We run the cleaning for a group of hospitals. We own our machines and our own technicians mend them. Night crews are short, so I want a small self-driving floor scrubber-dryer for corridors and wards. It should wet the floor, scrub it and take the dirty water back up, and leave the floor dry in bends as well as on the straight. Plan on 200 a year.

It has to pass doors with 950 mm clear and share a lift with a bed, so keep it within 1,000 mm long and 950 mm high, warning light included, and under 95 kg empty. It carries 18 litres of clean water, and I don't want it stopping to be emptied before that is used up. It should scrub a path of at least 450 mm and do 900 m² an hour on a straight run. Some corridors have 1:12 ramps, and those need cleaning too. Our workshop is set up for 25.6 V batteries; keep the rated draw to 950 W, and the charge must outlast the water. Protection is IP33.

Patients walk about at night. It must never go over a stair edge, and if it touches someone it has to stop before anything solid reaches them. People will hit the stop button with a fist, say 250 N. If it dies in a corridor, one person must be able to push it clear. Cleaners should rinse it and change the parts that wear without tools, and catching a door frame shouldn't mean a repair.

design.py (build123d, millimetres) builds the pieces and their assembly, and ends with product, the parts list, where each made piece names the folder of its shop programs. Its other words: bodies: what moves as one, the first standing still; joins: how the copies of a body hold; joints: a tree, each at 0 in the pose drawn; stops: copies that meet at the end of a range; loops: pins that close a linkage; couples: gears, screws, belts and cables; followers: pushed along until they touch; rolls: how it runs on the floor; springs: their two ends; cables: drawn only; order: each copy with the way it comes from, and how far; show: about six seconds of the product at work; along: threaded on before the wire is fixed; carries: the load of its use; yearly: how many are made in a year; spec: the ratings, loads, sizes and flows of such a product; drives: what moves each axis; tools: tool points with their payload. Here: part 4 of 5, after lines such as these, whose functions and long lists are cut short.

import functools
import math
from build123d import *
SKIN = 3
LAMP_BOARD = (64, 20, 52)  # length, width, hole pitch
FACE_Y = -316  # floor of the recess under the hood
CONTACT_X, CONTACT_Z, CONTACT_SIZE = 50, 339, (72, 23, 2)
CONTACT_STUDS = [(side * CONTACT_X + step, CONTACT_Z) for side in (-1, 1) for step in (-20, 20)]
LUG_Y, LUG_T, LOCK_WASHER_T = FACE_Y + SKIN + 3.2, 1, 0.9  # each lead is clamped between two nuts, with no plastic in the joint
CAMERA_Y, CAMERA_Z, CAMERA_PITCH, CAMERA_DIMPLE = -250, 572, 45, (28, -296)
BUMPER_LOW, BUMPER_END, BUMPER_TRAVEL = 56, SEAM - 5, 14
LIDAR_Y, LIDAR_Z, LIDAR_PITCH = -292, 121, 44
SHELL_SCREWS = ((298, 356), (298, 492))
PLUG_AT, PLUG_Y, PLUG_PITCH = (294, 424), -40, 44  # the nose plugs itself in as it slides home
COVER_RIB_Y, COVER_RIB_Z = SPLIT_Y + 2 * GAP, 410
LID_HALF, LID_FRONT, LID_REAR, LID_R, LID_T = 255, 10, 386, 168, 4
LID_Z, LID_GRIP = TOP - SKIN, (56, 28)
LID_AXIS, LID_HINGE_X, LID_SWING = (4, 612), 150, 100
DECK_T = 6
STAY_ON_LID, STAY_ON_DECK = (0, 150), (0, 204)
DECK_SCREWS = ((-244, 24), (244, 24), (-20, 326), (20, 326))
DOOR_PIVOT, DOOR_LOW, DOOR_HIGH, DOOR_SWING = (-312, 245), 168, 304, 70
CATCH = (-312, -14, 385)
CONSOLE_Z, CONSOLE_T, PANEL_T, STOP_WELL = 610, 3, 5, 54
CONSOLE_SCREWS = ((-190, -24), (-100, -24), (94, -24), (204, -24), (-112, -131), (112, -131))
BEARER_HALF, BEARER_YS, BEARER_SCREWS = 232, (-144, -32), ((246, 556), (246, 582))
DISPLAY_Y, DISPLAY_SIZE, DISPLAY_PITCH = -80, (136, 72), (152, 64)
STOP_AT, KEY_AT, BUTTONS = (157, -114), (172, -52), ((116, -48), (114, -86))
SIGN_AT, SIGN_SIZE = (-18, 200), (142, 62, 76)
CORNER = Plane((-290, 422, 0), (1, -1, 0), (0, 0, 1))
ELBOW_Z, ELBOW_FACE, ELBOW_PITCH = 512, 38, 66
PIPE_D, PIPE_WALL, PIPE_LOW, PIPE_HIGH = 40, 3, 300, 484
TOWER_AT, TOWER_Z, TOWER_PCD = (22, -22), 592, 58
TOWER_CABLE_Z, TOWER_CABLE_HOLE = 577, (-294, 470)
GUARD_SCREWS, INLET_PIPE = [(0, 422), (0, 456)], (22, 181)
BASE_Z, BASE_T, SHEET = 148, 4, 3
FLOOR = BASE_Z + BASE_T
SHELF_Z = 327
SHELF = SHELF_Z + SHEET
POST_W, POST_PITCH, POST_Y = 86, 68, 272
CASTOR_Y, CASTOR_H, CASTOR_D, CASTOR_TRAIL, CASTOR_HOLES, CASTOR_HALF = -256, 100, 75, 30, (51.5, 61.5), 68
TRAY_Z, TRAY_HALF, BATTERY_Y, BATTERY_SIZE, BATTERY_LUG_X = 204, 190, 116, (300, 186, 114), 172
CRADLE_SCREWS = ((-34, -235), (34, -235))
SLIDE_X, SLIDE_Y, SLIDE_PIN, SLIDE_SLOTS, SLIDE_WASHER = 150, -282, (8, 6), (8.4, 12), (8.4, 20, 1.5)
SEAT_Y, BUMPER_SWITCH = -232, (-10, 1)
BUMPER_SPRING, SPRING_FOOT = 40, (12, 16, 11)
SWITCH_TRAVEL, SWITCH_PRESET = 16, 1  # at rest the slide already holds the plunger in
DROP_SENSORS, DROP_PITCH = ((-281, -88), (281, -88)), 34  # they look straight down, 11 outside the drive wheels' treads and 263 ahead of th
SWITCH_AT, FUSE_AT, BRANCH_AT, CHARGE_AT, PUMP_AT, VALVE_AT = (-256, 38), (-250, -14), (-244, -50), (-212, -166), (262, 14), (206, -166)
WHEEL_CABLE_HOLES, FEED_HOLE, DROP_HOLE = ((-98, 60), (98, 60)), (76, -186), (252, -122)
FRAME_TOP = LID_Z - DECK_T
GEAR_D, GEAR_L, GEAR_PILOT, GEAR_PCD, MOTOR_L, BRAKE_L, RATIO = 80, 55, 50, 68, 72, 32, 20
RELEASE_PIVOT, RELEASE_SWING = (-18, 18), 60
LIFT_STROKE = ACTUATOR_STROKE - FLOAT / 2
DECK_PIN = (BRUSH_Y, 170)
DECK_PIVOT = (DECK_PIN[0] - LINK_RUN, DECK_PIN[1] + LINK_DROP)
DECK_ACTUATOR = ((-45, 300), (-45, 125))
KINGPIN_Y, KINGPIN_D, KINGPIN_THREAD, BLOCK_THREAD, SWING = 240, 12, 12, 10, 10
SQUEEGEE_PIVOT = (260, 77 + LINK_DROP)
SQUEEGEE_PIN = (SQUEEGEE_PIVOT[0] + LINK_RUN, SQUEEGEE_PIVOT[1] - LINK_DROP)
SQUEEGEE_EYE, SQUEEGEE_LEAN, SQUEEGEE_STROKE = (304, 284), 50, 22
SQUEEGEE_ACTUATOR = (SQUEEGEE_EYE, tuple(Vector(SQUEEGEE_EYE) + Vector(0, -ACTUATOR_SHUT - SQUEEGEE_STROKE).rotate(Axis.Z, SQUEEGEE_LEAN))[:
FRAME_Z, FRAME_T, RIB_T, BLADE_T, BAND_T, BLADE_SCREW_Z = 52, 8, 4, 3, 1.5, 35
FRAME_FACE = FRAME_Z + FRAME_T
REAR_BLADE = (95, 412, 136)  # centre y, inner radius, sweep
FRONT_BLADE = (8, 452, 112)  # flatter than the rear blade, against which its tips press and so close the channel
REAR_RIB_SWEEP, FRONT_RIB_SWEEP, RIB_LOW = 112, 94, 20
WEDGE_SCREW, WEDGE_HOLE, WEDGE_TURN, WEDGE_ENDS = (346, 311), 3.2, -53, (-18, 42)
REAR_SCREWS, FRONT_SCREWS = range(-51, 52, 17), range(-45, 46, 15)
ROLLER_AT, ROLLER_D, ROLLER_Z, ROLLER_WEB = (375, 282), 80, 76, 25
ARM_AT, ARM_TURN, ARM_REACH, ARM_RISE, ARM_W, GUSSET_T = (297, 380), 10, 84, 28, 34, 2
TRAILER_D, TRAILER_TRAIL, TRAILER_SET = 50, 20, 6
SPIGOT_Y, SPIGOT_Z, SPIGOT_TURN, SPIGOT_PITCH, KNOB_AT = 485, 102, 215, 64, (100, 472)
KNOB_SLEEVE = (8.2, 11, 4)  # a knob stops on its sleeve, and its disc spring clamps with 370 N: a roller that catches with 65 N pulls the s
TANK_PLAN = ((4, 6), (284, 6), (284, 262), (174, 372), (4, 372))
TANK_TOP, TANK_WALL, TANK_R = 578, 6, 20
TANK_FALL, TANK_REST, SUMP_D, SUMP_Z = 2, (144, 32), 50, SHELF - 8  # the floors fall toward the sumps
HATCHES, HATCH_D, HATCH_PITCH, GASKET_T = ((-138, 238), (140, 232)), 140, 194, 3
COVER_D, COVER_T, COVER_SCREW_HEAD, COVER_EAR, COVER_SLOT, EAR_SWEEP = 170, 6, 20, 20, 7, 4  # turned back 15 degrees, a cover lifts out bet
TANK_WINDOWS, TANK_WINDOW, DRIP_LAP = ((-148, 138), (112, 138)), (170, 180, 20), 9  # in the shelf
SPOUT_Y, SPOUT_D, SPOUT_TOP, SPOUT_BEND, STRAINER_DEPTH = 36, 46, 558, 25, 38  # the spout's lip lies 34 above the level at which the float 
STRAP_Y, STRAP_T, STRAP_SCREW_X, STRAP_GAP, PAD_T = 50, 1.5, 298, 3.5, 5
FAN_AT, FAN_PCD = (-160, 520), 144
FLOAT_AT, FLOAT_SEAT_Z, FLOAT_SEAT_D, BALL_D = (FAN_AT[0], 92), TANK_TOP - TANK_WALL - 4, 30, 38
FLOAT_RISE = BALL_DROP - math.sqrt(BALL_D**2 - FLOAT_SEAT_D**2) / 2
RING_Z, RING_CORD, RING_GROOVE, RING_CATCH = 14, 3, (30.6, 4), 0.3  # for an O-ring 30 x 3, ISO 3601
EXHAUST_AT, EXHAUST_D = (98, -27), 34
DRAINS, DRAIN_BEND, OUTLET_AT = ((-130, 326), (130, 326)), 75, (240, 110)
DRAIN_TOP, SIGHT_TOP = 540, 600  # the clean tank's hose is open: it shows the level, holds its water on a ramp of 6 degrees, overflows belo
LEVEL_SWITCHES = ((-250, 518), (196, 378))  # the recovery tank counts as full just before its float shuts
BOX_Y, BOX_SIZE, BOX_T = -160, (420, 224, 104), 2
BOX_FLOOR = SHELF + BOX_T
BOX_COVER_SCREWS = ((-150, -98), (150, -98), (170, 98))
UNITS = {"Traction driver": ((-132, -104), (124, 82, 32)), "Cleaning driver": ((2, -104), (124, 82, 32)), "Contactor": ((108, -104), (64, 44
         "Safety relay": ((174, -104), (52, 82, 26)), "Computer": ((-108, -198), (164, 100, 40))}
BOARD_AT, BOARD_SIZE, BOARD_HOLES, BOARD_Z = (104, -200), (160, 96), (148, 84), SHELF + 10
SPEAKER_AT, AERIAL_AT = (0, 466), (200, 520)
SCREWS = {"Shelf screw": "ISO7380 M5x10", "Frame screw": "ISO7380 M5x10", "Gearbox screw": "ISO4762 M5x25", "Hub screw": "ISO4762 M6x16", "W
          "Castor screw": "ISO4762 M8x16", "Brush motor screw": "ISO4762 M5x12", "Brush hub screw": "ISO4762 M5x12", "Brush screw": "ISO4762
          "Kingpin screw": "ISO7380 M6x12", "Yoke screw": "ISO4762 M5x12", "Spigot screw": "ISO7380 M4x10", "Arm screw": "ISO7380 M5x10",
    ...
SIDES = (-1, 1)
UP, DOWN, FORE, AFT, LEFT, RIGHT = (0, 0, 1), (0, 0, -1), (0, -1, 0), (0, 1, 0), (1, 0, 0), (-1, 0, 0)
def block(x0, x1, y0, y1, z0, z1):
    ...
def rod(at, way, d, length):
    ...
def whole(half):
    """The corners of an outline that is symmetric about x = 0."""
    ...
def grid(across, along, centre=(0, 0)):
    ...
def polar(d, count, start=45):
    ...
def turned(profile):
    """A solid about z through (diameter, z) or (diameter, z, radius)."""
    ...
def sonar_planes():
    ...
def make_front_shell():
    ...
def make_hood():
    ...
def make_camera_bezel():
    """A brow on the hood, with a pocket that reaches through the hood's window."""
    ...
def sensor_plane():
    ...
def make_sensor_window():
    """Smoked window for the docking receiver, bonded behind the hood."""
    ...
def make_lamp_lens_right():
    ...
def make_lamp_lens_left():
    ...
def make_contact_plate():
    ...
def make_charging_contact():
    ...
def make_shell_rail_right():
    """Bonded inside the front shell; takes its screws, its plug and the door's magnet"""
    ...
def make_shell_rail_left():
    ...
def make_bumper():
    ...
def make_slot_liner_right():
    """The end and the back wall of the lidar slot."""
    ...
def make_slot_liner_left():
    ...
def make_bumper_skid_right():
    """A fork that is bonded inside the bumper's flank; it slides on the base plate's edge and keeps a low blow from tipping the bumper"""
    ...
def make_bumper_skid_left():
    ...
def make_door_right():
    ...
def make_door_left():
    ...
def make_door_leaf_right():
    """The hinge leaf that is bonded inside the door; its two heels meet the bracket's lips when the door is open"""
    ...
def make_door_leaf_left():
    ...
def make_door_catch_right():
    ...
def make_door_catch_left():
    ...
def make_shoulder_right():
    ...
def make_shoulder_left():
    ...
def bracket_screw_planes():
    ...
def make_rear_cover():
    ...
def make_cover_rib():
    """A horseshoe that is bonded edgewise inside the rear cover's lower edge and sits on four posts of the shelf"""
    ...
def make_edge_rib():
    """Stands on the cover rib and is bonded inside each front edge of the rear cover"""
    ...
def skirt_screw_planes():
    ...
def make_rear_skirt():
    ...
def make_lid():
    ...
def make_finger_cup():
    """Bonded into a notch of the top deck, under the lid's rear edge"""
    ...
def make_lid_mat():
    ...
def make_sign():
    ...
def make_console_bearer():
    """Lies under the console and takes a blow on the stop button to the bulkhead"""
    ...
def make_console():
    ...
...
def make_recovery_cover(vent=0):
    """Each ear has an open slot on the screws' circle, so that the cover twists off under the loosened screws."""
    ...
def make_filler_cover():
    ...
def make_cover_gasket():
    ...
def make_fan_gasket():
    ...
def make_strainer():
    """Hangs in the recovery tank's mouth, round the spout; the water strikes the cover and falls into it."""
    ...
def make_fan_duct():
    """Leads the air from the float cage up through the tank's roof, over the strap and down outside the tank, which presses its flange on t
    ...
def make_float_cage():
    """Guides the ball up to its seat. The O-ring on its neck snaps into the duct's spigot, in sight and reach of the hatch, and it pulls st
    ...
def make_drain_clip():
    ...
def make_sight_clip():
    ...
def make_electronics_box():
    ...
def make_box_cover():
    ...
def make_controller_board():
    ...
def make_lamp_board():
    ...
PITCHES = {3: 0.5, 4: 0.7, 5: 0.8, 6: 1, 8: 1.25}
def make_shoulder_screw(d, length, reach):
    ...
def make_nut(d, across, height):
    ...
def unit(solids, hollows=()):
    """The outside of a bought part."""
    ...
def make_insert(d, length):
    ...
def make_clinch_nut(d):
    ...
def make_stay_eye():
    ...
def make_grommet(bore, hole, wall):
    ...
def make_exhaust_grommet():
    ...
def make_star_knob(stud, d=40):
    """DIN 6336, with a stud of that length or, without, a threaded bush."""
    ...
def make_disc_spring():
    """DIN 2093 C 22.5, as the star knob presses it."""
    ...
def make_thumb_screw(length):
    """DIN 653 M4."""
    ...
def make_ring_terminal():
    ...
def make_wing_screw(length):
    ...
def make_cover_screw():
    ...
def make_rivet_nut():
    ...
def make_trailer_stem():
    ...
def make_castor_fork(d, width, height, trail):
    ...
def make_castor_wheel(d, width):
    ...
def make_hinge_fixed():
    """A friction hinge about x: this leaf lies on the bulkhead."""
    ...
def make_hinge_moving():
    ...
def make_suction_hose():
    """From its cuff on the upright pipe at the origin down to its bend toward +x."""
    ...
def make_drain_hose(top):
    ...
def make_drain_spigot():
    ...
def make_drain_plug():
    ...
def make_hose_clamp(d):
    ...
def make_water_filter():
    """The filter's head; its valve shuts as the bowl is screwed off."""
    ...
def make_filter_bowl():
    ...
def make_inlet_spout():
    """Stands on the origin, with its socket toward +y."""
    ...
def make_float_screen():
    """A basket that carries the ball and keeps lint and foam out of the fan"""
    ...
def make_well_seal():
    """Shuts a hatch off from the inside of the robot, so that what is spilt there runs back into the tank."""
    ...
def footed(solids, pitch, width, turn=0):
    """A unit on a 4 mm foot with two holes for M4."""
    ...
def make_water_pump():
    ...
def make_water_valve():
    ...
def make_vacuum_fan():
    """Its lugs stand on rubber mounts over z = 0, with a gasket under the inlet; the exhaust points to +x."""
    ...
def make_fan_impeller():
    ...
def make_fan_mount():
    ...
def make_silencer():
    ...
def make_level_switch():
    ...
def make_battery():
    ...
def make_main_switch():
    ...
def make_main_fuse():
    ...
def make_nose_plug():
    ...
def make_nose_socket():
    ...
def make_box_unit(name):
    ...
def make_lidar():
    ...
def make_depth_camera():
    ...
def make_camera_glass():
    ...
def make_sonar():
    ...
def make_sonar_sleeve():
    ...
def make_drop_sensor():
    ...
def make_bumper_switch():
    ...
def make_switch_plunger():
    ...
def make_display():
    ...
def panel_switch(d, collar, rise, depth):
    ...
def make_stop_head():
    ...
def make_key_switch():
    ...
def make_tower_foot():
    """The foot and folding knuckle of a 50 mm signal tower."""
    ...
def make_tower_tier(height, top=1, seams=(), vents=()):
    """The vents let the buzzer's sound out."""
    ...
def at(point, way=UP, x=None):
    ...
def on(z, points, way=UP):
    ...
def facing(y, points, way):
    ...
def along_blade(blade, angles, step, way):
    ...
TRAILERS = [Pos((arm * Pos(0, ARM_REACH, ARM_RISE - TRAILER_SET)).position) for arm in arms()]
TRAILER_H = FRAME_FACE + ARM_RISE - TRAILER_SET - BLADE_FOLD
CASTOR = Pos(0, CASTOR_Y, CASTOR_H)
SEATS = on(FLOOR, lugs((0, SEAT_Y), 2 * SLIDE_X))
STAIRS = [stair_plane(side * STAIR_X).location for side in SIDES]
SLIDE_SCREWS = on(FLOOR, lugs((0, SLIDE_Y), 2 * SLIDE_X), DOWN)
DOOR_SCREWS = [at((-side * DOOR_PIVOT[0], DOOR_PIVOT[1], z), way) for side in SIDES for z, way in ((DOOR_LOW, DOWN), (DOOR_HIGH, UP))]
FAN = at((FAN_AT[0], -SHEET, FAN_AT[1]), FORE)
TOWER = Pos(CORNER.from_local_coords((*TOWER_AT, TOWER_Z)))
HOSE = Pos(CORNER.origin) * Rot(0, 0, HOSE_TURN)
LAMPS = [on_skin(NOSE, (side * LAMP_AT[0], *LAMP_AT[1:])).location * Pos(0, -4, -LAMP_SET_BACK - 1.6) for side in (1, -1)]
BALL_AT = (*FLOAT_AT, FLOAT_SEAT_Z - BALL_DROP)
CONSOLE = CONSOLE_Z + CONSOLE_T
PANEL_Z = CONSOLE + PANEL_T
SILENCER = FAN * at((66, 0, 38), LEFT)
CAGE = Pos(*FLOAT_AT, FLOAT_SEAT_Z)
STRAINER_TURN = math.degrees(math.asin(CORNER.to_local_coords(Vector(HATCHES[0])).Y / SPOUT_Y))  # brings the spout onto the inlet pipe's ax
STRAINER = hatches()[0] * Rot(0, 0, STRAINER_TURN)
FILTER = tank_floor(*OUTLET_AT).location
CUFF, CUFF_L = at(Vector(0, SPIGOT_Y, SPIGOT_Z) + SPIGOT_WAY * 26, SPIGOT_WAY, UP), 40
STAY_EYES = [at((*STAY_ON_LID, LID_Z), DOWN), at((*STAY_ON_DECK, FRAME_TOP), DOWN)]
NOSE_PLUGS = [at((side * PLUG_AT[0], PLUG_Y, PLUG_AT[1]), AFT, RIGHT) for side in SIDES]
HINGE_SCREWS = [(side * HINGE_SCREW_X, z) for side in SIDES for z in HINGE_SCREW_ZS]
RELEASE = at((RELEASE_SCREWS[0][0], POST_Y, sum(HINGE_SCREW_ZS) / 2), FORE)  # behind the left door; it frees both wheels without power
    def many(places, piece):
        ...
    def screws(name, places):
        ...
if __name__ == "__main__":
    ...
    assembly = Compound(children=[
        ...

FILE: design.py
        Pos(0, REAR_BLADE[0]) * make_rear_rib(),  # Rear rib-1
        Pos(0, REAR_BLADE[0]) * make_rear_blade(),  # Rear blade-1
        Pos(0, REAR_BLADE[0]) * make_rear_band(),  # Rear band-1
        Pos(0, FRONT_BLADE[0]) * make_front_rib(),  # Front rib-1
        Pos(0, FRONT_BLADE[0]) * make_front_blade(),  # Front blade-1
        Pos(0, FRONT_BLADE[0]) * make_front_band(),  # Front band-1
        *many([Location(), Pos(0, 0, RIB_LOW + FRAME_Z) * Rot(0, 180, 0)], make_tip_wedge()),  # Tip wedge
        *screws("Wedge screw", on(FRAME_FACE, whole([WEDGE_SCREW]))),  # Wedge screw
        *many(along_blade(REAR_BLADE, REAR_SCREWS, -RIB_T - 0.02, FORE) + along_blade(FRONT_BLADE, FRONT_SCREWS, BLADE_T + RIB_T, AFT), make_clinch_nut(4)),  # Blade nut
        *many(along_blade(REAR_BLADE, REAR_SCREWS, BLADE_T + BAND_T, AFT) + along_blade(FRONT_BLADE, FRONT_SCREWS, -BAND_T - 0.06, FORE), make_thumb_screw(10)),  # Blade screw
        *many(on(FRAME_FACE, whole([KNOB_AT])), tube(*KNOB_SLEEVE)),  # Knob sleeve
        *many(on(FRAME_FACE + SHEET, whole([KNOB_AT])), make_disc_spring()),  # Disc spring
        *many(on(FRAME_FACE + KNOB_SLEEVE[2], whole([KNOB_AT])), make_star_knob(12)),  # Star knob
        Pos(0, SPIGOT_Y, FRAME_FACE) * make_squeegee_spigot(),  # Squeegee spigot-1
        *screws("Spigot screw", on(FRAME_FACE + 4, lugs((0, SPIGOT_Y), SPIGOT_PITCH))),  # Spigot screw
        CUFF * tube(36, 45, CUFF_L),  # Hose cuff-1
        *many(on(FRAME_FACE, whole([ROLLER_AT])[::-1]), make_guard_roller()),  # Guard roller
        *many(on(FRAME_FACE, whole([ROLLER_AT])[::-1]), tube(6.2, 8, 30)),  # Roller sleeve
        *many(on(FRAME_FACE + 30, whole([ROLLER_AT])[::-1]), make_star_knob(40, 32)),  # Roller knob
        *many(arms(), make_trailer_arm()),  # Trailer arm
        *many([arm * at((x, 0, 0), LEFT) for arm in arms() for x in (-ARM_W / 2 - GUSSET_T, ARM_W / 2)], make_trailer_gusset()),  # Trailer gusset
        *many([arm * Pos(0, 0, SHEET) for arm in arms()], make_wing_screw(10)),  # Arm wing screw
        *screws("Arm screw", [arm * Pos(0, 20, SHEET) for arm in arms()]),  # Arm screw
        *many(TRAILERS, make_trailer_stem()),  # Trailer stem
        *many(TRAILERS, make_castor_fork(TRAILER_D, 18, TRAILER_H, TRAILER_TRAIL)),  # Trailer fork
        *many([trailer * at((0, TRAILER_TRAIL, TRAILER_D / 2 - TRAILER_H), LEFT) for trailer in TRAILERS], make_castor_wheel(TRAILER_D, 18)),  # Trailer wheel
        *many([trailer * Pos(0, 0, TRAILER_SET - 4) for trailer in TRAILERS], make_nut(8, 13, 4)),  # Trailer nut
        *many([trailer * Pos(0, 0, TRAILER_SET + SHEET) for trailer in TRAILERS], make_star_knob(0)),  # Trailer knob

        *many(on(FLOOR, [*WHEEL_CABLE_HOLES, FEED_HOLE]), make_grommet(26, 32, BASE_T)),  # Large grommet
        *many(on(FLOOR, whole([DROP_HOLE])) + facing(0, [TOWER_CABLE_HOLE], AFT), make_grommet(6, 12, BASE_T)),  # Small grommet
        Pos(*EXHAUST_AT, SHELF) * make_exhaust_grommet(),  # Exhaust grommet-1
        Pos(0, BATTERY_Y, TRAY_Z) * make_battery(),  # Battery-1
        *many(on(TRAY_Z + 8, lugs((0, BATTERY_Y), 2 * BATTERY_LUG_X)), make_star_knob(20, 32)),  # Battery knob
        Pos(*SWITCH_AT, FLOOR) * make_main_switch(),  # Main switch-1
        Pos(*FUSE_AT, FLOOR) * make_main_fuse(),  # Main fuse-1
        Pos(*BRANCH_AT, FLOOR) * make_main_fuse(),  # Branch fuses-1
        Pos(*CHARGE_AT, FLOOR) * footed([block(-22, 22, -20, 20, 2, 24)], 56, 40),  # Charge diode-1
        Pos(*PUMP_AT, FLOOR) * make_water_pump(),  # Water pump-1
        Pos(*VALVE_AT, FLOOR) * make_water_valve(),  # Water valve-1
        *many(SEATS, make_spring_seat()),  # Spring seat
        Pos(0, LIDAR_Y, LIDAR_Z) * make_lidar_cradle(),  # Lidar cradle-1
        *many([at((x, y, BASE_Z), DOWN, (0, -x, 0)) for x, y in DROP_SENSORS] + STAIRS, make_drop_sensor()),  # Drop sensor
        *screws("Base screw", on(FLOOR + 4, base_screws()) + on(FLOOR + BOX_T, CRADLE_SCREWS) + on(BASE_Z - 4, drop_screws(), DOWN)),  # Base screw
        *screws("Hanger screw", [stair * place for stair in STAIRS for place in on(4, lugs((0, 0), DROP_PITCH))]),  # Hanger screw
        Pos(0, LIDAR_Y, LIDAR_Z) * make_lidar(),  # Lidar-1
        *screws("Sensor screw", on(LIDAR_Z - BOX_T, lugs((0, LIDAR_Y), LIDAR_PITCH), DOWN) + facing(CAMERA_Y + SKIN, lugs((0, CAMERA_Z), CAMERA_PITCH), AFT)),  # Sensor screw
        *many([seat * Pos(*BUMPER_SWITCH, 10) for seat in SEATS], make_bumper_switch()),  # Bumper switch
        *many([seat * Pos(*BUMPER_SWITCH, 10) * Pos(0, SWITCH_PRESET) for seat in SEATS], make_switch_plunger()),  # Switch plunger
        *screws("Switch screw", [seat * Pos(x, y, 16.4) for seat in SEATS for x, y in lugs(BUMPER_SWITCH, 9.5)]),  # Switch screw
        *many([seat * at(SPRING_FOOT, FORE) for seat in SEATS], tube(8, 10.6, BUMPER_SPRING)),  # Bumper spring
        Location() * make_bumper(),  # Bumper-1
        *many([Pos(side * SLIDE_X, 0) for side in SIDES], make_bumper_slide()),  # Bumper slide
        *many(SLIDE_SCREWS, make_insert(6, 10)),  # Slide insert
        *many(SLIDE_SCREWS, make_shoulder_screw(*SLIDE_PIN, 11)),  # Slide screw
        *many([screw * Pos(0, 0, SLIDE_PIN[1] - SLIDE_WASHER[2]) for screw in SLIDE_SCREWS], tube(*SLIDE_WASHER)),  # Slide washer
        Location() * make_slot_liner_right(),  # Slot liner right-1
        Location() * make_slot_liner_left(),  # Slot liner left-1
        Location() * make_bumper_skid_right(),  # Bumper skid right-1
        Location() * make_bumper_skid_left(),  # Bumper skid left-1

        *many(on(SHELF, whole([TANK_REST])), unit([block(-110, 110, -6, 6, 0, 12)])),  # Tank rest
        *many(on(SHELF, TANK_WINDOWS), make_drip_sheet()),  # Drip sheet
        Location() * make_recovery_tank(),  # Recovery tank-1
        Location() * make_clean_tank(),  # Clean tank-1
        Pos(0, STRAP_Y, SHELF) * make_tank_strap(),  # Tank strap-1
        *many(on(TANK_TOP + STRAP_GAP, lugs((0, STRAP_Y), 400)), unit([block(-50, 50, -12.5, 12.5, -PAD_T, 0)])),  # Strap pad
        *screws("Strap screw", on(SHELF + STRAP_T, strap_screws())),  # Strap screw
        *many([hatch * Pos(x, y, TANK_TOP) for hatch in hatches() for x, y in lugs((0, 0), HATCH_PITCH)], make_rivet_nut()),  # Rivet nut
        *many([hatch * Pos(0, 0, TANK_TOP - GASKET_T / 2) for hatch in hatches()], make_cover_gasket()),  # Cover gasket
        hatches()[0] * Pos(0, 0, TANK_TOP + GASKET_T) * make_recovery_cover(),  # Recovery cover-1
        hatches()[1] * Pos(0, 0, TANK_TOP + GASKET_T) * make_filler_cover(),  # Filler cover-1
        *many([hatch * Pos(x, y, TANK_TOP + GASKET_T + COVER_T) for hatch in hatches() for x, y in lugs((0, 0), HATCH_PITCH)], make_cover_screw()),  # Cover screw
        STRAINER * Pos(0, 0, TANK_TOP) * make_strainer(),  # Strainer-1
        STRAINER * Pos(0, SPOUT_Y, ELBOW_Z) * Rot(0, 0, -STRAINER_TURN) * make_inlet_spout(),  # Inlet spout-1
        *many([hatch * Pos(0, 0, FRAME_TOP) for hatch in hatches()], make_well_seal()),  # Well seal
        Pos(FAN_AT[0], 0) * make_fan_duct(),  # Fan duct-1
        CAGE * Pos(0, 0, RING_Z) * unit([Solid.make_torus((RING_GROOVE[0] + RING_CORD) / 2, RING_CORD / 2)]),  # Cage ring-1
        CAGE * make_float_cage(),  # Float cage-1
        Pos(BALL_AT) * unit([Solid.make_sphere(BALL_D / 2)]),  # Float ball-1
        CAGE * make_float_screen(),  # Float screen-1
        *many([inlet_plane().location, Pos(*FLOAT_AT, TANK_TOP)], make_grommet(PIPE_D - 1.2, 49.2, TANK_WALL)),  # Inlet grommet
        *many(facing(TANK_PLAN[0][1], LEVEL_SWITCHES, FORE), make_level_switch()),  # Level switch
        *many(facing(TANK_PLAN[0][1], LEVEL_SWITCHES, FORE), make_grommet(16, 20.8, TANK_WALL)),  # Level seal
        FILTER * make_water_filter(),  # Water filter-1
        FILTER * make_filter_bowl(),  # Filter bowl-1
        *many(on(SUMP_Z, DRAINS), make_drain_spigot()),  # Drain spigot
        Pos(DRAINS[0]) * make_drain_hose(DRAIN_TOP),  # Drain hose-1
        Pos(DRAINS[1]) * make_drain_hose(SIGHT_TOP),  # Sight hose-1
        *many(on(SUMP_Z - 28, DRAINS), make_hose_clamp(32)),  # Hose clamp
        Pos(DRAINS[0]) * Pos(0, 2 * DRAIN_BEND, DRAIN_TOP) * make_drain_plug(),  # Drain plug-1
        Location() * make_drain_clip(),  # Drain clip-1
        Location() * make_sight_clip(),  # Sight clip-1
        *many([at((FAN_AT[0], 0, FAN_AT[1]), AFT), FAN], make_fan_gasket()),  # Fan gasket
        FAN * make_vacuum_fan(),  # Vacuum fan-1
        FAN * make_fan_impeller(),  # Fan impeller-1
        *many([FAN * Pos(x, y) for x, y in polar(FAN_PCD, 4)], make_fan_mount()),  # Fan mount
        *many([FAN * Pos(x, y, 15) for x, y in polar(FAN_PCD, 4)], make_nut(5, 8, 6.2)),  # Fan nut
        SILENCER * make_silencer(),  # Silencer-1
        SILENCER * Pos(0, 0, 4) * make_hose_clamp(40),  # Silencer clamp-1
        CORNER.location * Pos(0, 0, ELBOW_Z) * make_suction_elbow(),  # Suction elbow-1
        *screws("Elbow screw", [CORNER.location * at((ELBOW_FACE - SKIN, side * ELBOW_PITCH / 2, ELBOW_Z), RIGHT) for side in SIDES]),  # Elbow screw
        CORNER.location * Pos(0, 0, PIPE_LOW) * make_suction_pipe(),  # Suction pipe-1
        CORNER.location * at((INLET_PIPE[0], 0, ELBOW_Z), LEFT) * make_inlet_pipe(),  # Inlet pipe-1
        CORNER.location * make_pipe_guard(),  # Pipe guard-1
        *screws("Guard screw", [CORNER.location * at((ELBOW_FACE - BOX_T, y, z), RIGHT) for y, z in GUARD_SCREWS]),  # Guard screw
        HOSE * make_suction_hose(),  # Suction hose-1

        Pos(0, BOX_Y, SHELF) * make_electronics_box(),  # Electronics box-1
        Pos(0, BOX_Y, SHELF + BOX_SIZE[2]) * make_box_cover(),  # Box cover-1
        *many(on(SHELF + BOX_SIZE[2] - BOX_T, [(x, BOX_Y + y) for x, y in BOX_COVER_SCREWS], DOWN) + on(SHELF_Z, unit_screws() + strap_screws(), DOWN)
              + facing(0, panel_screws() + whole(BEARER_SCREWS), AFT) + facing(-SHEET, lid_hinge_screws(), FORE), make_clinch_nut(4)),  # Clinch nut
        *screws("Box screw", on(SHELF + BOX_SIZE[2] + BOX_T, [(x, BOX_Y + y) for x, y in BOX_COVER_SCREWS])),  # Box screw
        Pos(*UNITS["Traction driver"][0], BOX_FLOOR) * make_box_unit("Traction driver"),  # Traction driver-1
        Pos(*UNITS["Cleaning driver"][0], BOX_FLOOR) * make_box_unit("Cleaning driver"),  # Cleaning driver-1
        Pos(*UNITS["Contactor"][0], BOX_FLOOR) * make_box_unit("Contactor"),  # Contactor-1
        Pos(*UNITS["Safety relay"][0], BOX_FLOOR) * make_box_unit("Safety relay"),  # Safety relay-1
        Pos(*UNITS["Computer"][0], BOX_FLOOR) * make_box_unit("Computer"),  # Computer-1
        *screws("Unit screw", on(BOX_FLOOR + 4, unit_screws())),  # Unit screw
        *many(on(SHELF, grid(*BOARD_HOLES, BOARD_AT)), tube(3, 4.2, BOARD_Z - SHELF)),  # Standoff
        Pos(*BOARD_AT, BOARD_Z) * make_controller_board(),  # Controller board-1
        *screws("Board screw", on(BOARD_Z + 1.6, grid(*BOARD_HOLES, BOARD_AT))),  # Board screw
        at((SPEAKER_AT[0], -SHEET, SPEAKER_AT[1]), FORE) * footed([turned(((0, 2), (56, 2), (56, 24), (50, 24), (18, 16), (0, 18)))], 72, 30),  # Speaker-1
        at((AERIAL_AT[0], -SHEET, AERIAL_AT[1]), FORE) * footed([block(-38, 38, -14, 14, 2, 12)], 90, 28),  # Aerial-1
        *many(facing(-SHEET, whole([PLUG_AT])[::-1], FORE), make_nose_socket()),  # Nose socket
        *screws("Bulkhead screw", facing(-SHEET - 4, panel_screws(), FORE) + facing(SHEET, lid_hinge_screws(), AFT)),  # Bulkhead screw

        Location() * make_console_bearer(),  # Console bearer-1
        *screws("Bearer screw", facing(-2 * SHEET, whole(BEARER_SCREWS), FORE)),  # Bearer screw
        Pos(0, 0, CONSOLE_Z) * make_console(),  # Console-1
        *screws("Console screw", on(CONSOLE, CONSOLE_SCREWS)),  # Console screw
        Pos(0, 0, CONSOLE) * make_control_panel(),  # Control panel-1
        Pos(0, DISPLAY_Y, PANEL_Z) * make_display_bezel(),  # Display bezel-1
        Pos(0, DISPLAY_Y, CONSOLE_Z) * make_display(),  # Display-1
        *screws("Display screw", on(CONSOLE_Z - 2, grid(*DISPLAY_PITCH, (0, DISPLAY_Y)), DOWN)),  # Display screw
        Pos(*STOP_AT, CONSOLE) * panel_switch(22, 32, 13, 52),  # Stop button-1
        Pos(*STOP_AT, CONSOLE) * make_stop_head(),  # Stop head-1
        Pos(*KEY_AT, PANEL_Z) * make_key_switch(),  # Key switch-1
        *many(on(CONSOLE_Z, [STOP_AT, KEY_AT], DOWN), make_nut(22, 27, 6)),  # Switch nut
        *many(on(PANEL_Z, BUTTONS), panel_switch(16, 19, 3, 32)),  # Push button
        *many(on(CONSOLE_Z, BUTTONS, DOWN), make_nut(16, 19, 3)),  # Button nut

        Location() * make_front_shell(),  # Front shell-1
        Location() * make_shell_rail_right(),  # Shell rail right-1
        Location() * make_shell_rail_left(),  # Shell rail left-1
        *many(facing(-SHEET, whole(SHELL_SCREWS)[::-1], AFT), make_insert(4, 8)),  # Shell insert
        *screws("Shell screw", facing(0, whole(SHELL_SCREWS), AFT)),  # Shell screw
        Location() * make_hood(),  # Hood-1
        Location() * make_camera_bezel(),  # Camera bezel-1
        at((0, CAMERA_Y, CAMERA_Z), FORE) * make_depth_camera(),  # Depth camera-1
        at((0, CAMERA_Y, CAMERA_Z), FORE) * make_camera_glass(),  # Camera glass-1
        Location() * make_sensor_window(),  # Sensor window-1
        sensor_plane().location * unit([block(-16, 16, -10, 10, -16, -4)]),  # Dock receiver-1
        at((0, FACE_Y, CONTACT_Z), FORE) * make_contact_plate(),  # Contact plate-1
        *many(facing(FACE_Y - 2, lugs((0, CONTACT_Z), 2 * CONTACT_X), FORE), make_charging_contact()),  # Charging contact
        *many(facing(FACE_Y - 2, CONTACT_STUDS, FORE), unit([rod((0, 0, 0), DOWN, 4, 14)])),  # Contact stud
        *many(facing(FACE_Y + SKIN, CONTACT_STUDS, AFT) + facing(LUG_Y + LUG_T + LOCK_WASHER_T, CONTACT_STUDS[1:3], AFT), make_nut(4, 7, 3.2)),  # Contact nut
        *many([at((x, LUG_Y, z), AFT, RIGHT) for x, z in CONTACT_STUDS[1:3]], make_ring_terminal()),  # Ring terminal
        *many(facing(LUG_Y + LUG_T, CONTACT_STUDS[1:3], AFT), tube(4.1, 7.6, LOCK_WASHER_T)),  # Lock washer
        *many(NOSE_PLUGS, make_nose_plug()),  # Nose plug
        *screws("Plug screw", [plug * place for plug in NOSE_PLUGS for place in on(4, polar(PLUG_PITCH, 2, 90))]),  # Plug screw
        Location() * make_lamp_lens_right(),  # Lamp lens right-1
        Location() * make_lamp_lens_left(),  # Lamp lens left-1
        *many(LAMPS, make_lamp_board()),  # Lamp board
        *screws("Lamp screw", [lamp * place for lamp in LAMPS for place in on(0, lugs((0, 0), LAMP_BOARD[2]), DOWN)]),  # Lamp screw
        *many([plane.location for plane in sonar_planes()], make_sonar()),  # Sonar
        *many([plane.location for plane in sonar_planes()], make_sonar_sleeve()),  # Sonar sleeve

        Pos(0, 0, FRAME_TOP) * make_top_deck(),  # Top deck-1
        *screws("Deck screw", on(LID_Z, DECK_SCREWS)),  # Deck screw
        Location() * make_shoulder_right(),  # Shoulder right-1
        Location() * make_shoulder_left(),  # Shoulder left-1
        Location() * make_rear_cover(),  # Rear cover-1
        Pos(0, 0, COVER_RIB_Z) * make_cover_rib(),  # Cover rib-1
        *many([Pos(0, COVER_RIB_Y + DECK_T / 2) * Rot(0, 0, turn) * Plane.XZ.location for turn in (180, 0)], make_edge_rib()),  # Edge rib
        Location() * make_finger_cup(),  # Finger cup-1
        Location() * make_tower_bracket(),  # Tower bracket-1
        *screws("Bracket screw", [plane.location * at((0, 0, -SKIN), DOWN) for plane in bracket_screw_planes()]),  # Bracket screw
        TOWER * make_tower_foot(),  # Tower foot-1
        TOWER * Pos(0, 0, 88) * make_tower_tier(106, seams=(68, 88), vents=(16, 29)),  # Tower body-1
        TOWER * Pos(0, 0, 194) * make_tower_tier(62),  # Tower lens-1
        TOWER * Pos(0, 0, 256) * make_tower_tier(7, 6),  # Tower cap-1
        *screws("Tower screw", [TOWER * Pos(x, y, 5) for x, y in polar(TOWER_PCD, 3, -120)]),  # Tower screw
        Location() * make_rear_skirt(),  # Rear skirt-1
        Location() * make_skirt_rail_right(),  # Skirt rail right-1
        Location() * make_skirt_rail_left(),  # Skirt rail left-1
        *screws("Skirt screw", [plane.location for plane in skirt_screw_planes()]),  # Skirt screw
        Location() * make_door_right(),  # Door right-1
        Location() * make_door_left(),  # Door left-1
        Location() * make_door_leaf_right(),  # Door leaf right-1
        Location() * make_door_leaf_left(),  # Door leaf left-1
        *many(DOOR_SCREWS, make_insert(5, 8)),  # Pivot insert
        *many(DOOR_SCREWS, make_shoulder_screw(6, 5, 9.5)),  # Pivot screw
        Location() * make_door_catch_right(),  # Door catch right-1
        Location() * make_door_catch_left(),  # Door catch left-1
        *many([at((-side * CATCH[0], *CATCH[1:]), (way * side, 0, 0)) for way in SIDES for side in SIDES], unit([rod((0, 0, 0), UP, 10, 3)])),  # Magnet
        *many([at((-side * DOOR_PIVOT[0], DOOR_PIVOT[1], (DOOR_LOW + DOOR_HIGH) / 2), (0, 0, -side), (-side, 0, 0)) for side in SIDES], make_hinge_bracket()),  # Hinge bracket
        *screws("Hinge screw", facing(POST_Y + 11, HINGE_SCREWS, AFT)),  # Hinge screw
        *many(facing(POST_Y - SHEET, HINGE_SCREWS, FORE), make_nut(4, 7, 5)),  # Hinge nut
        *many([Pos(side * LID_HINGE_X, *LID_AXIS) for side in SIDES], make_hinge_fixed()),  # Lid hinge fixed
        *many([Pos(side * LID_HINGE_X, *LID_AXIS) for side in SIDES], make_hinge_moving()),  # Lid hinge moving
        Pos(0, 0, LID_Z) * make_lid(),  # Lid-1
        *screws("Lid screw", on(LID_Z + LID_T, [(x, LID_FRONT + 12) for x, z in lid_hinge_screws()])),  # Lid screw
        *screws("Stay screw", [Pos(*STAY_ON_LID, LID_Z + LID_T), Pos(*STAY_ON_DECK, LID_Z)]),  # Stay screw
        *many(STAY_EYES, make_stay_eye()),  # Stay eye
        *many([eye * Pos(0, 0, 1) for eye in STAY_EYES], make_nut(4, 7, 5)),  # Stay nut
        Pos(0, 0, LID_Z + LID_T) * make_lid_mat(),  # Lid mat-1
        Pos(*SIGN_AT, LID_Z + LID_T + 2) * make_sign(),  # Sign-1
    ])


# Pieces

WHITE, BLACK, POWDER = "#efe9e2 plastic", "#17171b plastic", "black paint"
WHITE_PAINT = "#efe9e2 paint"
HANDS = ("right", "left")


def handed(*names):
    return [f"{name} {hand}" for name in names for hand in HANDS]


def made(material, finish, *names):
    return {name: {"folder": name.lower().replace(" ", "_"), "material": material, "finish": finish} for name in names}


def bought(name, material, finish, grams, *threads, **more):
    return {"bought": name, "material": material, "finish": finish, "grams": grams, **({"threads": list(threads)} if threads else {}), **more}


def thread(male, d, start, end, xy=(0, 0), pitch=None):
    return {"male": male, "d": d, "pitch": pitch or PITCHES[d], "from": [*xy, start], "to": [*xy, end]}


TRACTION = "brushless motor 24 V 200 W 2800 rpm with planetary gearbox 20:1, keyed hollow shaft, spring-applied brake 2 N m with cable release, Hall sensors and encoder"
BRUSH_DRIVE = "brushless motor 24 V 120 W 2800 rpm with sealed planetary gearbox 20:1 and Hall sensors"
ACTUATOR = "self-locking electric linear actuator 24 V 20 W, 500 N, 10 mm/s, stroke 40, 145 shut, with end switches"
WHEEL = "drive wheel 200 x 50, polyurethane on aluminium, keyed bore 20"
FRONT_CASTOR = "stainless swivel castor with plate 77 x 67, polyurethane wheel 75 x 25, 75 kg"
TRAILER = "swivel castor, stem M8, 50 x 18 polyurethane"
VACUUM = "brushless bypass vacuum motor with fan, 24 V 200 W, 15 kPa"
TOWER_LAMP = "signal tower 50 mm, red LED 24 V 2 W, with buzzer and folding foot"
CAMERA = "stereo depth camera 90 x 25 x 25, USB 5 V 2 W"
STOP = "emergency stop button 22 mm, 42 mm head, twist release, 2 NC"
LID_HINGE = "concealed torque hinge 40 wide, 2.6 N m, with stop at 100 degrees"
LEVER = "brake release lever for two Bowden cables, with end detents and a 1 NC interlock switch"
MICROSWITCH = "sealed long-stroke plunger switch 3 A, 1 NC, opens at 2 of 16 mm, spring return"
BRUSH = "disc scrubbing brush 250 mm, polypropylene bristles 0.5, with steel centre ring"
LEVEL = "side-mounted reed float switch 5 V with push-in seal, hole 20"
BOWL_FILTER = "spin-weld tank filter with screw-off bowl, 80 mesh and self-closing valve, for 6 mm tube"
SONAR = "sealed ultrasonic transducer 5 V 0.1 W in a push-in sleeve, hole 18"
NUTS = {"Splash nut": "ISO4032 M4", "Hinge nut": "ISO10511 M4", "Stay nut": "ISO10511 M4", "Anchor nut": "ISO4032 M5", "Long anchor nut": "ISO7040 M6",
        "Nozzle nut": "ISO4035 M6", "Trailer nut": "ISO4035 M8", "Blade nut": "CLINCH M4", "Release nut": "ISO10511 M4"}
GEAR_THREADS = [thread(False, 5, 0, -12, xy) for xy in polar(GEAR_PCD, 4)]

PIECES = {
    **made("mild steel S235", POWDER, "Base plate", "Wheel plate", "Side web", "Cross web", "Ear web", "Castor bracket", "Post", "Battery tray", "Stand cheek", "Shelf", "Actuator hanger",
           "Rear post", "Tank stop", "Sensor hanger", "Cover post"),
    **made("stainless steel 304", "stainless steel", "End washer", "Lift link", "Deck plate", "Deck cheek", "Deck rim", "Yoke cheek", "Carrier plate", "Carrier cheek", "Rear band", "Front band",
           "Splash band", "Trailer arm", "Trailer gusset", "Tank strap", "Hinge bracket"),
    **made("stainless steel 303", "stainless steel", "Wheel shaft", "Bearing spacer", "Seal sleeve", "Link pin", "Kingpin"),
    **made("aluminium 6061-T6", "aluminium", "Hub housing", "Brush hub", "Swing block"),
    **made("aluminium 5052-H32", POWDER, "Squeegee plate", "Rear rib", "Front rib", "Lidar cradle", "Bulkhead", "Lid"),
    **made("aluminium 5052-H32", WHITE_PAINT, "Pipe guard"),
    **made("aluminium 5052-H32", "aluminium", "Electronics box", "Box cover", "Console bearer"),
    **made("acetal (POM)", BLACK, "Eye spacer"),
    **made("rubber NR", "#4a4644 rubber", "Splash skirt", "Rear blade", "Front blade", "Cable comb"),
    **made("foam", "black foam", "Cover gasket", "Fan gasket"),  # closed-cell EPDM
    **made("HDPE", "#8d9296 plastic", "Recovery tank"),
    **made("HDPE", "#cfe0ec plastic", "Clean tank"),
    **made("acrylic", "clear", "Recovery cover", "Filler cover"),
    **made("acrylic", "#26262b plastic", "Control panel"),
    **made("ABS", WHITE, "Front shell", "Bumper", "Rear cover", "Cover rib", "Edge rib", "Rear skirt", "Contact plate", "Top deck", "Sign", *handed("Door", "Shoulder")),
    **made("ABS", BLACK, "Hood", "Console", "Drip sheet"),
    **made("PA12", WHITE_PAINT, "Tower bracket", *handed("Slot liner")),
    **made("PA12", "#17171b paint", "Camera bezel", "Display bezel", "Fan duct"),
    **made("PA12", WHITE, "Bumper slide", "Drain clip", "Sight clip", *handed("Shell rail", "Skirt rail", "Door leaf", "Door catch", "Bumper skid")),
    **made("PA12", BLACK, "Suction elbow", "Squeegee spigot", "Spring seat", "Float cage", "Finger cup", "Tip wedge"),
    **made("PP", BLACK, "Guard roller", "Strainer"),
    **made("resin", "#050508 plastic", "Sensor window"),
    **made("resin", "#4fe592 plastic", *handed("Lamp lens")),
    **made("PVC", BLACK, "Suction pipe", "Inlet pipe"),
    **made("copper", "#d9a888 plastic", "Charging contact"),
    **made("cork", "#d8bc9c plastic", "Lid mat"),
    **made("FR4", "green", "Controller board", "Lamp board"),
    **{name: {"bought": size, "material": "stainless steel A2", "finish": "stainless steel"} for name, size in (SCREWS | NUTS).items()},
    **{name: {"bought": size} for name, size in (("Bearing inner ring", "BEARING 6004"), ("Bearing outer ring", "BEARING 6004"), ("Castor nut", "ISO7040 M8"), ("Tray nut", "ISO4032 M6"), ("Fan nut", "ISO7040 M5"),
                                                 ("Contact nut", "ISO4032 M4"), ("Pin clip", "DIN6799 6"), ("Pivot insert", "INSERT M5x8"), ("Slide insert", "INSERT M6x10"), ("Shell insert", "INSERT M4x8"),
                                                 ("Clinch nut", "CLINCH M4"), ("Frame nut", "CLINCH M5"), ("Standoff", "STANDOFF M3x10"), ("Magnet", "MAGNET 10x3"), ("Brush magnet", "MAGNET 10x3"))},
    "Shaft seal": bought("rotary shaft seal 25 x 42 x 7, type AS", "rubber NBR", "black rubber", 12),
    "Gearbox key": bought("stainless parallel key 5 x 5 x 20, round ends", "stainless steel", "stainless steel", 4),
    "Wheel key": bought("stainless parallel key 6 x 6 x 20, round ends", "stainless steel", "stainless steel", 5),
    "Traction gearbox": bought(TRACTION, "steel", "aluminium", 800, *GEAR_THREADS),
    "Traction output": bought(TRACTION, "steel", "steel", 350),
    "Traction stator": bought(TRACTION, "steel", "black paint", 850),
    "Traction rotor": bought(TRACTION, "steel", "steel", 380),
    "Traction brake": bought(TRACTION, "steel", "zinc steel", 450),
    "Traction encoder": bought(TRACTION, "PA6", "black plastic", 50),
    "Release base": bought(LEVER, "PA6-GF30", "black plastic", 45),
    "Release lever": bought(LEVER, "PA6-GF30", "#b82a20 plastic", 16),
    "Wheel centre": bought(WHEEL, "aluminium", "aluminium", 750),
    "Wheel tread": bought(WHEEL, "polyurethane", "grey rubber", 480),
    "Castor plate": bought(FRONT_CASTOR, "stainless steel", "stainless steel", 153),
    "Castor fork": bought(FRONT_CASTOR, "stainless steel", "stainless steel", 194),
    "Castor wheel": bought(FRONT_CASTOR, "polyurethane", "grey rubber", 87),
    "Link bush": bought("flanged plain bush 8 x 10 x 5.5, flange 15, plastic", "PA6", "dark grey plastic", 0.4),
    "Kingpin bush": bought("flanged plain bush 12 x 14 x 15, flange 20, plastic", "PA6", "dark grey plastic", 1),
    "Actuator case": bought(ACTUATOR, "aluminium", "aluminium", 380),
    "Actuator rod": bought(ACTUATOR, "stainless steel", "chrome", 100),
    "Spring anchor": bought("headed spring post 6 x 10, thread M5x7, stainless", "stainless steel", "stainless steel", 6, thread(True, 5, 0, -7)),
    "Long anchor": bought("shoulder screw 8 x 35, M6, stainless", "stainless steel", "stainless steel", 21, thread(True, 6, 0, -11)),
    "Pivot screw": bought("shoulder screw 6 x 5, M5, stainless", "stainless steel", "stainless steel", 5, thread(True, 5, 0, -9.5)),
    "Slide screw": bought("shoulder screw 8 x 6, M6, stainless", "stainless steel", "stainless steel", 10, thread(True, 6, 0, -11)),
    "Slide washer": bought("thrust washer 8.4 x 20 x 1.5, PTFE-faced stainless", "stainless steel", "stainless steel", 3),
    "Roller sleeve": bought("spacer sleeve 6.2 x 8 x 30, stainless", "stainless steel", "stainless steel", 4.8),
    "Roller knob": bought("star knob 32, M6x40 stud, DIN 6336", "PA6-GF30", "black plastic", 19, thread(True, 6, 0, -40)),
    **dict.fromkeys(("Deck spring", "Centring spring"), bought("extension spring 1.6 x 14, free length 72, 1 N/mm, 10 N initial tension, closed eyes", "stainless spring steel 301", "stainless steel", 20)),
    "Brush gearbox": bought(BRUSH_DRIVE, "aluminium", "aluminium", 650, *GEAR_THREADS),
    "Brush output": bought(BRUSH_DRIVE, "stainless steel", "steel", 330, thread(False, 5, 30, 16)),
    "Brush stator": bought(BRUSH_DRIVE, "steel", "black paint", 700),
    "Brush rotor": bought(BRUSH_DRIVE, "steel", "steel", 300),
    "Hub washer": bought("mudguard washer 5.3 x 20 x 1.5", "stainless steel", "stainless steel", 3),
    "Disc brush": bought(BRUSH, "PP", "#3f6fb5 plastic", 510),
    "Brush ring": bought(BRUSH, "steel", "zinc steel", 65),
    "Nozzle": bought("push-in elbow M6 for 6 mm tube", "brass", "nickel", 12, thread(True, 6, 0, -6)),
    "Star knob": bought("star knob 40, M8x12 stud, DIN 6336", "PA6-GF30", "black plastic", 27, thread(True, 8, 0, -12)),
    "Knob sleeve": bought("spacer sleeve 8.2 x 11 x 4, stainless", "stainless steel", "stainless steel", 1.3),
    "Disc spring": bought("disc spring 22.5 x 11.2 x 0.6, free height 1.4, DIN 2093 C", "stainless spring steel 301", "stainless steel", 1.4),
    **dict.fromkeys(("Blade screw", "Splash screw"), bought("knurled thumb screw M4x10, DIN 653, stainless", "stainless steel", "stainless steel", 6.4, thread(True, 4, 0, -10))),
    "Battery knob": bought("star knob 32, M6x20 stud, DIN 6336", "PA6-GF30", "black plastic", 15, thread(True, 6, 0, -20)),
    "Trailer knob": bought("star knob 40, M8 threaded bush, DIN 6336", "PA6-GF30", "black plastic", 22, thread(False, 8, 0, 16)),
    "Arm wing screw": bought("wing screw M6x10, brass", "brass", "brass", 14, thread(True, 6, 0, -10)),
    "Cover screw": bought("thumb screw M6x25, stainless, with a fluted plastic head 20 x 16", "stainless steel", "black plastic", 12, thread(True, 6, 0, -25)),
    "Trailer stem": bought(TRAILER, "stainless steel", "stainless steel", 42, thread(True, 8, 0, 22)),
    "Trailer fork": bought(TRAILER, "stainless steel", "stainless steel", 90),
    "Trailer wheel": bought(TRAILER, "polyurethane", "dark grey rubber", 30),
    "Battery": bought("LiFePO4 battery pack 25.6 V 40 Ah with BMS protection, thermistor and CAN", "ABS", "#2b4f8c plastic", 9400),
    "Main switch": bought("battery main switch 48 V 100 A", "PA6", "#b82a20 plastic", 140),
    "Main fuse": bought("fuse holder with 60 A 58 V bolt-down fuse", "PA6", "black plastic", 60),
    "Branch fuses": bought("two-way blade fuse block with 5 A and 20 A fuses", "PA6", "black plastic", 50),
    "Charge diode": bought("potted ideal diode 40 V 30 A", "aluminium", "black paint", 80),
    "Water pump": bought("diaphragm water pump 24 V 10 W, 0.5 l/min", "PP", "dark grey plastic", 260),
    "Water valve": bought("solenoid water valve 24 V 4 W, closed at rest, two outlets", "PP", "dark grey plastic", 90),
    "Drop sensor": bought("infrared time-of-flight range sensor 5 V 0.2 W, 0.05 to 4 m, 2 degree beam, 100 Hz", "ABS", "black plastic", 15),
    "Lidar": bought("2D lidar 60 x 60 x 86, 12 V 4 W, Ethernet", "aluminium", "black paint", 250, *(thread(False, 3, 0, 7, xy) for xy in lugs((0, 0), LIDAR_PITCH))),
    "Bumper switch": bought(MICROSWITCH, "PBT", "black plastic", 3),
    "Switch plunger": bought(MICROSWITCH, "PBT", "white plastic", 0.3),
    "Bumper spring": bought("compression spring 1.3 x 10.6, free length 44, 3 N/mm", "stainless spring steel 301", "stainless steel", 4),
    "Rivet nut": bought("sealed closed-end rivet nut M6, 3 mm spacer head, sheet 4-7, stainless", "stainless steel", "stainless steel", 8, thread(False, 6, -9, -20)),
    "Float ball": bought("hollow float ball 38 mm", "PP", "white plastic", 5),
    "Cage ring": bought("O-ring 30 x 3, EPDM 50 Shore A", "rubber EPDM", "black rubber", 1),
    "Float screen": bought("stainless filter mesh basket 64 x 80, 40 mesh, beaded rim", "stainless steel", "stainless steel", 16),
    "Inlet grommet": bought("pipe seal grommet, bore 40, hole 48", "rubber EPDM", "black rubber", 8),
    "Large grommet": bought("cable grommet, bore 26, hole 32, panel 3-4", "rubber EPDM", "black rubber", 4),
    "Exhaust grommet": bought("edge grommet, bore 34, hole 37, panel 3", "rubber EPDM", "black rubber", 2),
    "Small grommet": bought("cable grommet, bore 6, hole 12, panel 3-4", "rubber EPDM", "black rubber", 1),
    "Level switch": bought(LEVEL, "PP", "black plastic", 18),
    "Level seal": bought(LEVEL, "rubber EPDM", "black rubber", 2),
    "Water filter": bought(BOWL_FILTER, "HDPE", "white plastic", 32, thread(True, 30, -28, -36, pitch=2)),
    "Filter bowl": bought(BOWL_FILTER, "PC", "clear", 16, thread(False, 30, -28, -38, pitch=2)),
    "Inlet spout": bought("push-on rubber elbow 90 degrees for 40 mm pipe", "rubber EPDM", "black rubber", 64),
    "Well seal": bought("self-adhesive closed-cell EPDM sponge strip 12 x 34, soft, 690 long, ends bonded", "foam", "black foam", 30),
    "Tank rest": bought("self-adhesive rubber strip 12 x 12 x 220", "rubber EPDM", "black rubber", 36),
    "Sight hose": bought("clear hose 25 mm bore", "TPU", "clear", 210, flexible=True),
    "Drain spigot": bought("spin-weld hose spigot 25 mm", "HDPE", "grey plastic", 12),
    "Drain hose": bought("drain hose 25 mm bore", "rubber EPDM", "black rubber", 190, flexible=True),
    "Hose clamp": bought("worm-drive hose clip 25-40", "stainless steel", "stainless steel", 18),
    "Silencer clamp": bought("worm-drive hose clip 32-50", "stainless steel", "stainless steel", 20),
    "Hose cuff": bought("push-on hose cuff for a 38 mm spigot", "TPU", "#1d1a1a rubber", 26),
    "Stay eye": bought("crimped eyelet M4 for 2 mm wire rope", "stainless steel", "stainless steel", 1),
    "Strap pad": bought("self-adhesive foam pad 100 x 25 x 5", "foam", "black foam", 2),
    "Drain plug": bought("drain hose plug 25 mm", "rubber EPDM", "black rubber", 25),
    "Vacuum fan": bought(VACUUM, "aluminium", "aluminium", 900),
    "Fan impeller": bought(VACUUM, "aluminium", "aluminium", 200),
    "Fan mount": bought("rubber-metal mount 14 x 12, two M5 studs", "steel", "black rubber", 8, thread(True, 5, 0, -5), thread(True, 5, 12, 22)),
    "Silencer": bought("foam-lined exhaust silencer, 36 mm cuff", "PP", "dark grey plastic", 50),
    "Suction hose": bought("ribbed suction hose 32 mm bore with cuffs", "TPU", "#1d1a1a rubber", 170, flexible=True),
    "Traction driver": bought("dual brushless motor driver 24 V, 2 x 25 A peak, brake outputs, quick-stop inputs 20 ms with direction inhibit, safe torque off, precharge, CAN", "aluminium", "black paint", 380),
    "Cleaning driver": bought("cleaning motor driver 24 V: two brushless 15 A, fan 15 A, two H-bridges 3 A, safe torque off, precharge, CAN", "aluminium", "black paint", 380),
    "Contactor": bought("DC contactor 100 A with mirror contact, coil 24 V 4 W", "PA6", "grey plastic", 190),
    "Safety relay": bought("two-channel safety relay 24 V 2 W, three outputs, monitored reset", "PA6", "#e2c11c plastic", 140),
    "Computer": bought("fanless navigation computer 24 V 25 W with inertial unit, Wi-Fi and 4G", "aluminium", "dark grey paint", 700),
    "Speaker": bought("enclosed speaker 8 ohm 3 W", "ABS", "black plastic", 60),
    "Aerial": bought("Wi-Fi and 4G panel aerial", "ABS", "black plastic", 30),
    "Display": bought("6 inch touch display 5 V 3 W", "glass", "#4a4442 plastic", 190),
    "Stop button": bought(STOP, "PA6", "#d99a2b plastic", 42, thread(True, 22, 0, -16, pitch=1.5)),
    "Stop head": bought(STOP, "PA6", "#b5202e plastic", 14),
    "Key switch": bought("panel key switch 22 mm, 2 positions, 1 NO", "PA6", "black plastic", 45, thread(True, 22, 0, -16, pitch=1.5)),
    "Switch nut": bought("panel nut M22x1.5", "PA6", "grey plastic", 4, thread(False, 22, 0, 6, pitch=1.5)),
    "Push button": bought("sealed piezo push button 16 mm, 24 V", "stainless steel", "stainless steel", 14, thread(True, 16, 0, -16, pitch=1)),
    "Button nut": bought("panel nut M16x1", "brass", "nickel", 3, thread(False, 16, 0, 3, pitch=1)),
    "Depth camera": bought(CAMERA, "aluminium", "#77787c paint", 66, *(thread(False, 3, 0, 6, xy) for xy in lugs((0, 0), CAMERA_PITCH))),
    "Camera glass": bought(CAMERA, "glass", "#050508 plastic", 6),
    "Dock receiver": bought("infrared docking receiver 5 V 0.1 W", "ABS", "black plastic", 8),
    "Contact stud": bought("brass stud M4x14", "brass", "brass", 1.3, thread(True, 4, 0, -14)),
    "Ring terminal": bought("tinned copper tubular cable lug for 4 mm2, eye 4.3", "copper", "nickel", 2),
    "Lock washer": bought("spring lock washer M4, DIN 127 B, 4.1 x 7.6 x 0.9", "spring steel", "zinc steel", 0.2),
    "Nose plug": bought("blind-mate drawer connector, keyed floating plug, 2 x 25 A and 24 shielded signal contacts", "PBT", "black plastic", 20),
    "Nose socket": bought("blind-mate drawer connector, keyed socket, 2 x 25 A and 24 shielded signal contacts", "PBT", "black plastic", 20),
    "Sonar": bought(SONAR, "ABS", "#0c0c0e plastic", 8),
    "Sonar sleeve": bought(SONAR, "rubber EPDM", "#0c0c0e rubber", 1),
    "Tower foot": bought(TOWER_LAMP, "ABS", WHITE, 60),
    "Tower body": bought(TOWER_LAMP, "ABS", "#d8d2cb plastic", 80),
    "Tower lens": bought(TOWER_LAMP, "PC", "#ff1238 plastic", 40),
    "Tower cap": bought(TOWER_LAMP, "ABS", WHITE, 8),
    "Lid hinge fixed": bought(LID_HINGE, "zinc", "black paint", 24),
    "Lid hinge moving": bought(LID_HINGE, "zinc", "black paint", 26, *(thread(False, 4, 1, -3, xy) for xy in lugs((0, 18), 24))),
}


# Bodies, joins and joints

def one(*names, k=1):
    return [f"{name}-{k}" for name in names]


def some(name, count, lot=1):
    """The copies of a piece in lots of count."""
    return [f"{name}-{count * (lot - 1) + k + 1}" for k in range(count)]


def run(name, first, last):
    return [f"{name}-{k}" for k in range(first, last + 1)]


def pins(*numbers):
    return [copy for k in numbers for copy in one("Link pin", "Pin clip", k=k)]


def joined(how, host, copies):
    return [[copy, host, how] for copy in copies]


def hinge(name, parent, point, axis, **more):
    return {"name": name, "type": "hinge", "on": parent, "moves": name, "at": list(point), "axis": list(axis), **more}


def slide(name, parent, point, axis, travel, start=0, **more):
    return {**hinge(name, parent, point, axis, range=[start, start + travel], **more), "type": "slide"}


def lift_joints(tool, parent, pivot, pin, eyes, stroke):
    """The rod runs on to the middle of its slot, where the tool floats; this idle stroke is left out of the range"""
    lower, upper = link_pins(pivot)
    return [hinge(f"{tool} lower link", parent, (0, *lower), LEFT), hinge(f"{tool} upper link", parent, (0, *upper), LEFT), hinge(tool, f"{tool} lower link", (0, *pin), LEFT),
            hinge(f"{tool} actuator", parent, (0, *eyes[0]), LEFT), slide(f"{tool} lift", f"{tool} actuator", (0, *eyes[1]), (Vector(0, *eyes[0]) - Vector(0, *eyes[1])).normalized(), stroke)]


def lift_loops(tool, pin, eyes):
    return [{"between": [f"{tool} {part}", tool], "at": [0, *point], "axis": list(LEFT)} for part, point in (("upper link", link_pins(pin)[1]), ("lift", eyes[1]))]

BUMPER_YAW = math.degrees(math.asin(BUMPER_TRAVEL / 2 / SLIDE_X))  # one pin at each end of its slot
BODIES = {
    "frame": ["Base plate-1"], "castor swivel": one("Castor fork"), "castor wheel": one("Castor wheel"), "fan": one("Fan impeller"), "float": one("Float ball"), "brake release": one("Release lever"),
    **{name: [f"Lift link-{k}", *some("Link bush", 4, k)] for k, name in enumerate(("deck lower link", "deck upper link", "squeegee lower link", "squeegee upper link"), 1)},
    "deck": ["Deck plate-1", *(copy for name in ("Deck cheek", "Deck rim", "Splash skirt", "Splash band", "Brush gearbox", "Brush stator", "Nozzle", "Nozzle nut") for copy in some(name, 2)),
             *some("Splash screw", 12), *some("Splash nut", 12), *some("Anchor nut", 2, 2), *some("Brush motor screw", 8), *pins(3, 4, 6), *some("Eye spacer", 2, 2), *some("Spring anchor", 2, 2)],
    "deck actuator": one("Actuator case"), "deck lift": one("Actuator rod"), "squeegee actuator": one("Actuator case", k=2), "squeegee lift": one("Actuator rod", k=2),
    "squeegee swing": [*some("Swing block", 2), *some("Kingpin bush", 2), *some("Yoke cheek", 2), *some("Yoke screw", 8), *pins(7, 8, 11), *some("Eye spacer", 2, 3), *some("Spring anchor", 2, 3)],
    "squeegee": [*one("Carrier plate", "Squeegee plate", "Rear rib", "Rear blade", "Rear band", "Front rib", "Front blade", "Front band", "Squeegee spigot", "Hose cuff"), *some("Blade screw", 14), *pins(9, 10, 12),
                 *(copy for name in ("Carrier cheek", "Star knob", "Spigot screw", "Roller sleeve", "Roller knob", "Trailer arm", "Arm wing screw", "Arm screw", "Trailer stem", "Trailer nut", "Trailer knob") for copy in some(name, 2)),
                 *some("Eye spacer", 2, 4), *some("Knob sleeve", 2), *some("Disc spring", 2), *some("Blade nut", 14), *some("Trailer gusset", 4), *some("Tip wedge", 2), *some("Wedge screw", 2)],
    "bumper": [*one("Bumper", *handed("Slot liner", "Bumper skid")), *(copy for name in ("Bumper slide", "Slide insert", "Slide screw", "Slide washer") for copy in some(name, 2))],
    "lid": [*one("Lid", "Lid mat", "Sign", "Stay screw", "Stay eye", "Stay nut"), *some("Lid hinge moving", 2), *some("Lid screw", 4)],
}
JOINTS = [
    hinge("castor swivel", "frame", CASTOR.position, UP), hinge("castor wheel", "castor swivel", (0, CASTOR_Y + CASTOR_TRAIL, CASTOR_D / 2), LEFT),
    *lift_joints("deck", "frame", DECK_PIVOT, DECK_PIN, DECK_ACTUATOR, LIFT_STROKE),
    hinge("squeegee swing", "frame", (0, KINGPIN_Y, FLOOR), UP, range=[-SWING, SWING]),  # 46 mm each way at the blade; the doors' rear edges allow no more
    *lift_joints("squeegee", "squeegee swing", SQUEEGEE_PIVOT, SQUEEGEE_PIN, SQUEEGEE_ACTUATOR, SQUEEGEE_STROKE),
    hinge("fan", "frame", FAN.position, FORE), slide("float", "frame", BALL_AT, UP, FLOAT_RISE, holds_by="load"),
    {**hinge("bumper", "frame", (0, SLIDE_Y, FLOOR), AFT), "type": "turn-slide", "about": list(UP), "range": {"slide": [0, BUMPER_TRAVEL], "turn": [-BUMPER_YAW, BUMPER_YAW]},
     "after": {"bumper.slide": BUMPER_TRAVEL / 2}},
    hinge("lid", "frame", (0, *LID_AXIS), LEFT, range=[0, LID_SWING], holds_by=one("Lid hinge fixed", "Lid hinge moving")),
    hinge("brake release", "frame", (RELEASE * Pos(0, *RELEASE_PIVOT)).position, LEFT, range=[0, RELEASE_SWING], holds_by=one("Release base", "Release lever")),
]
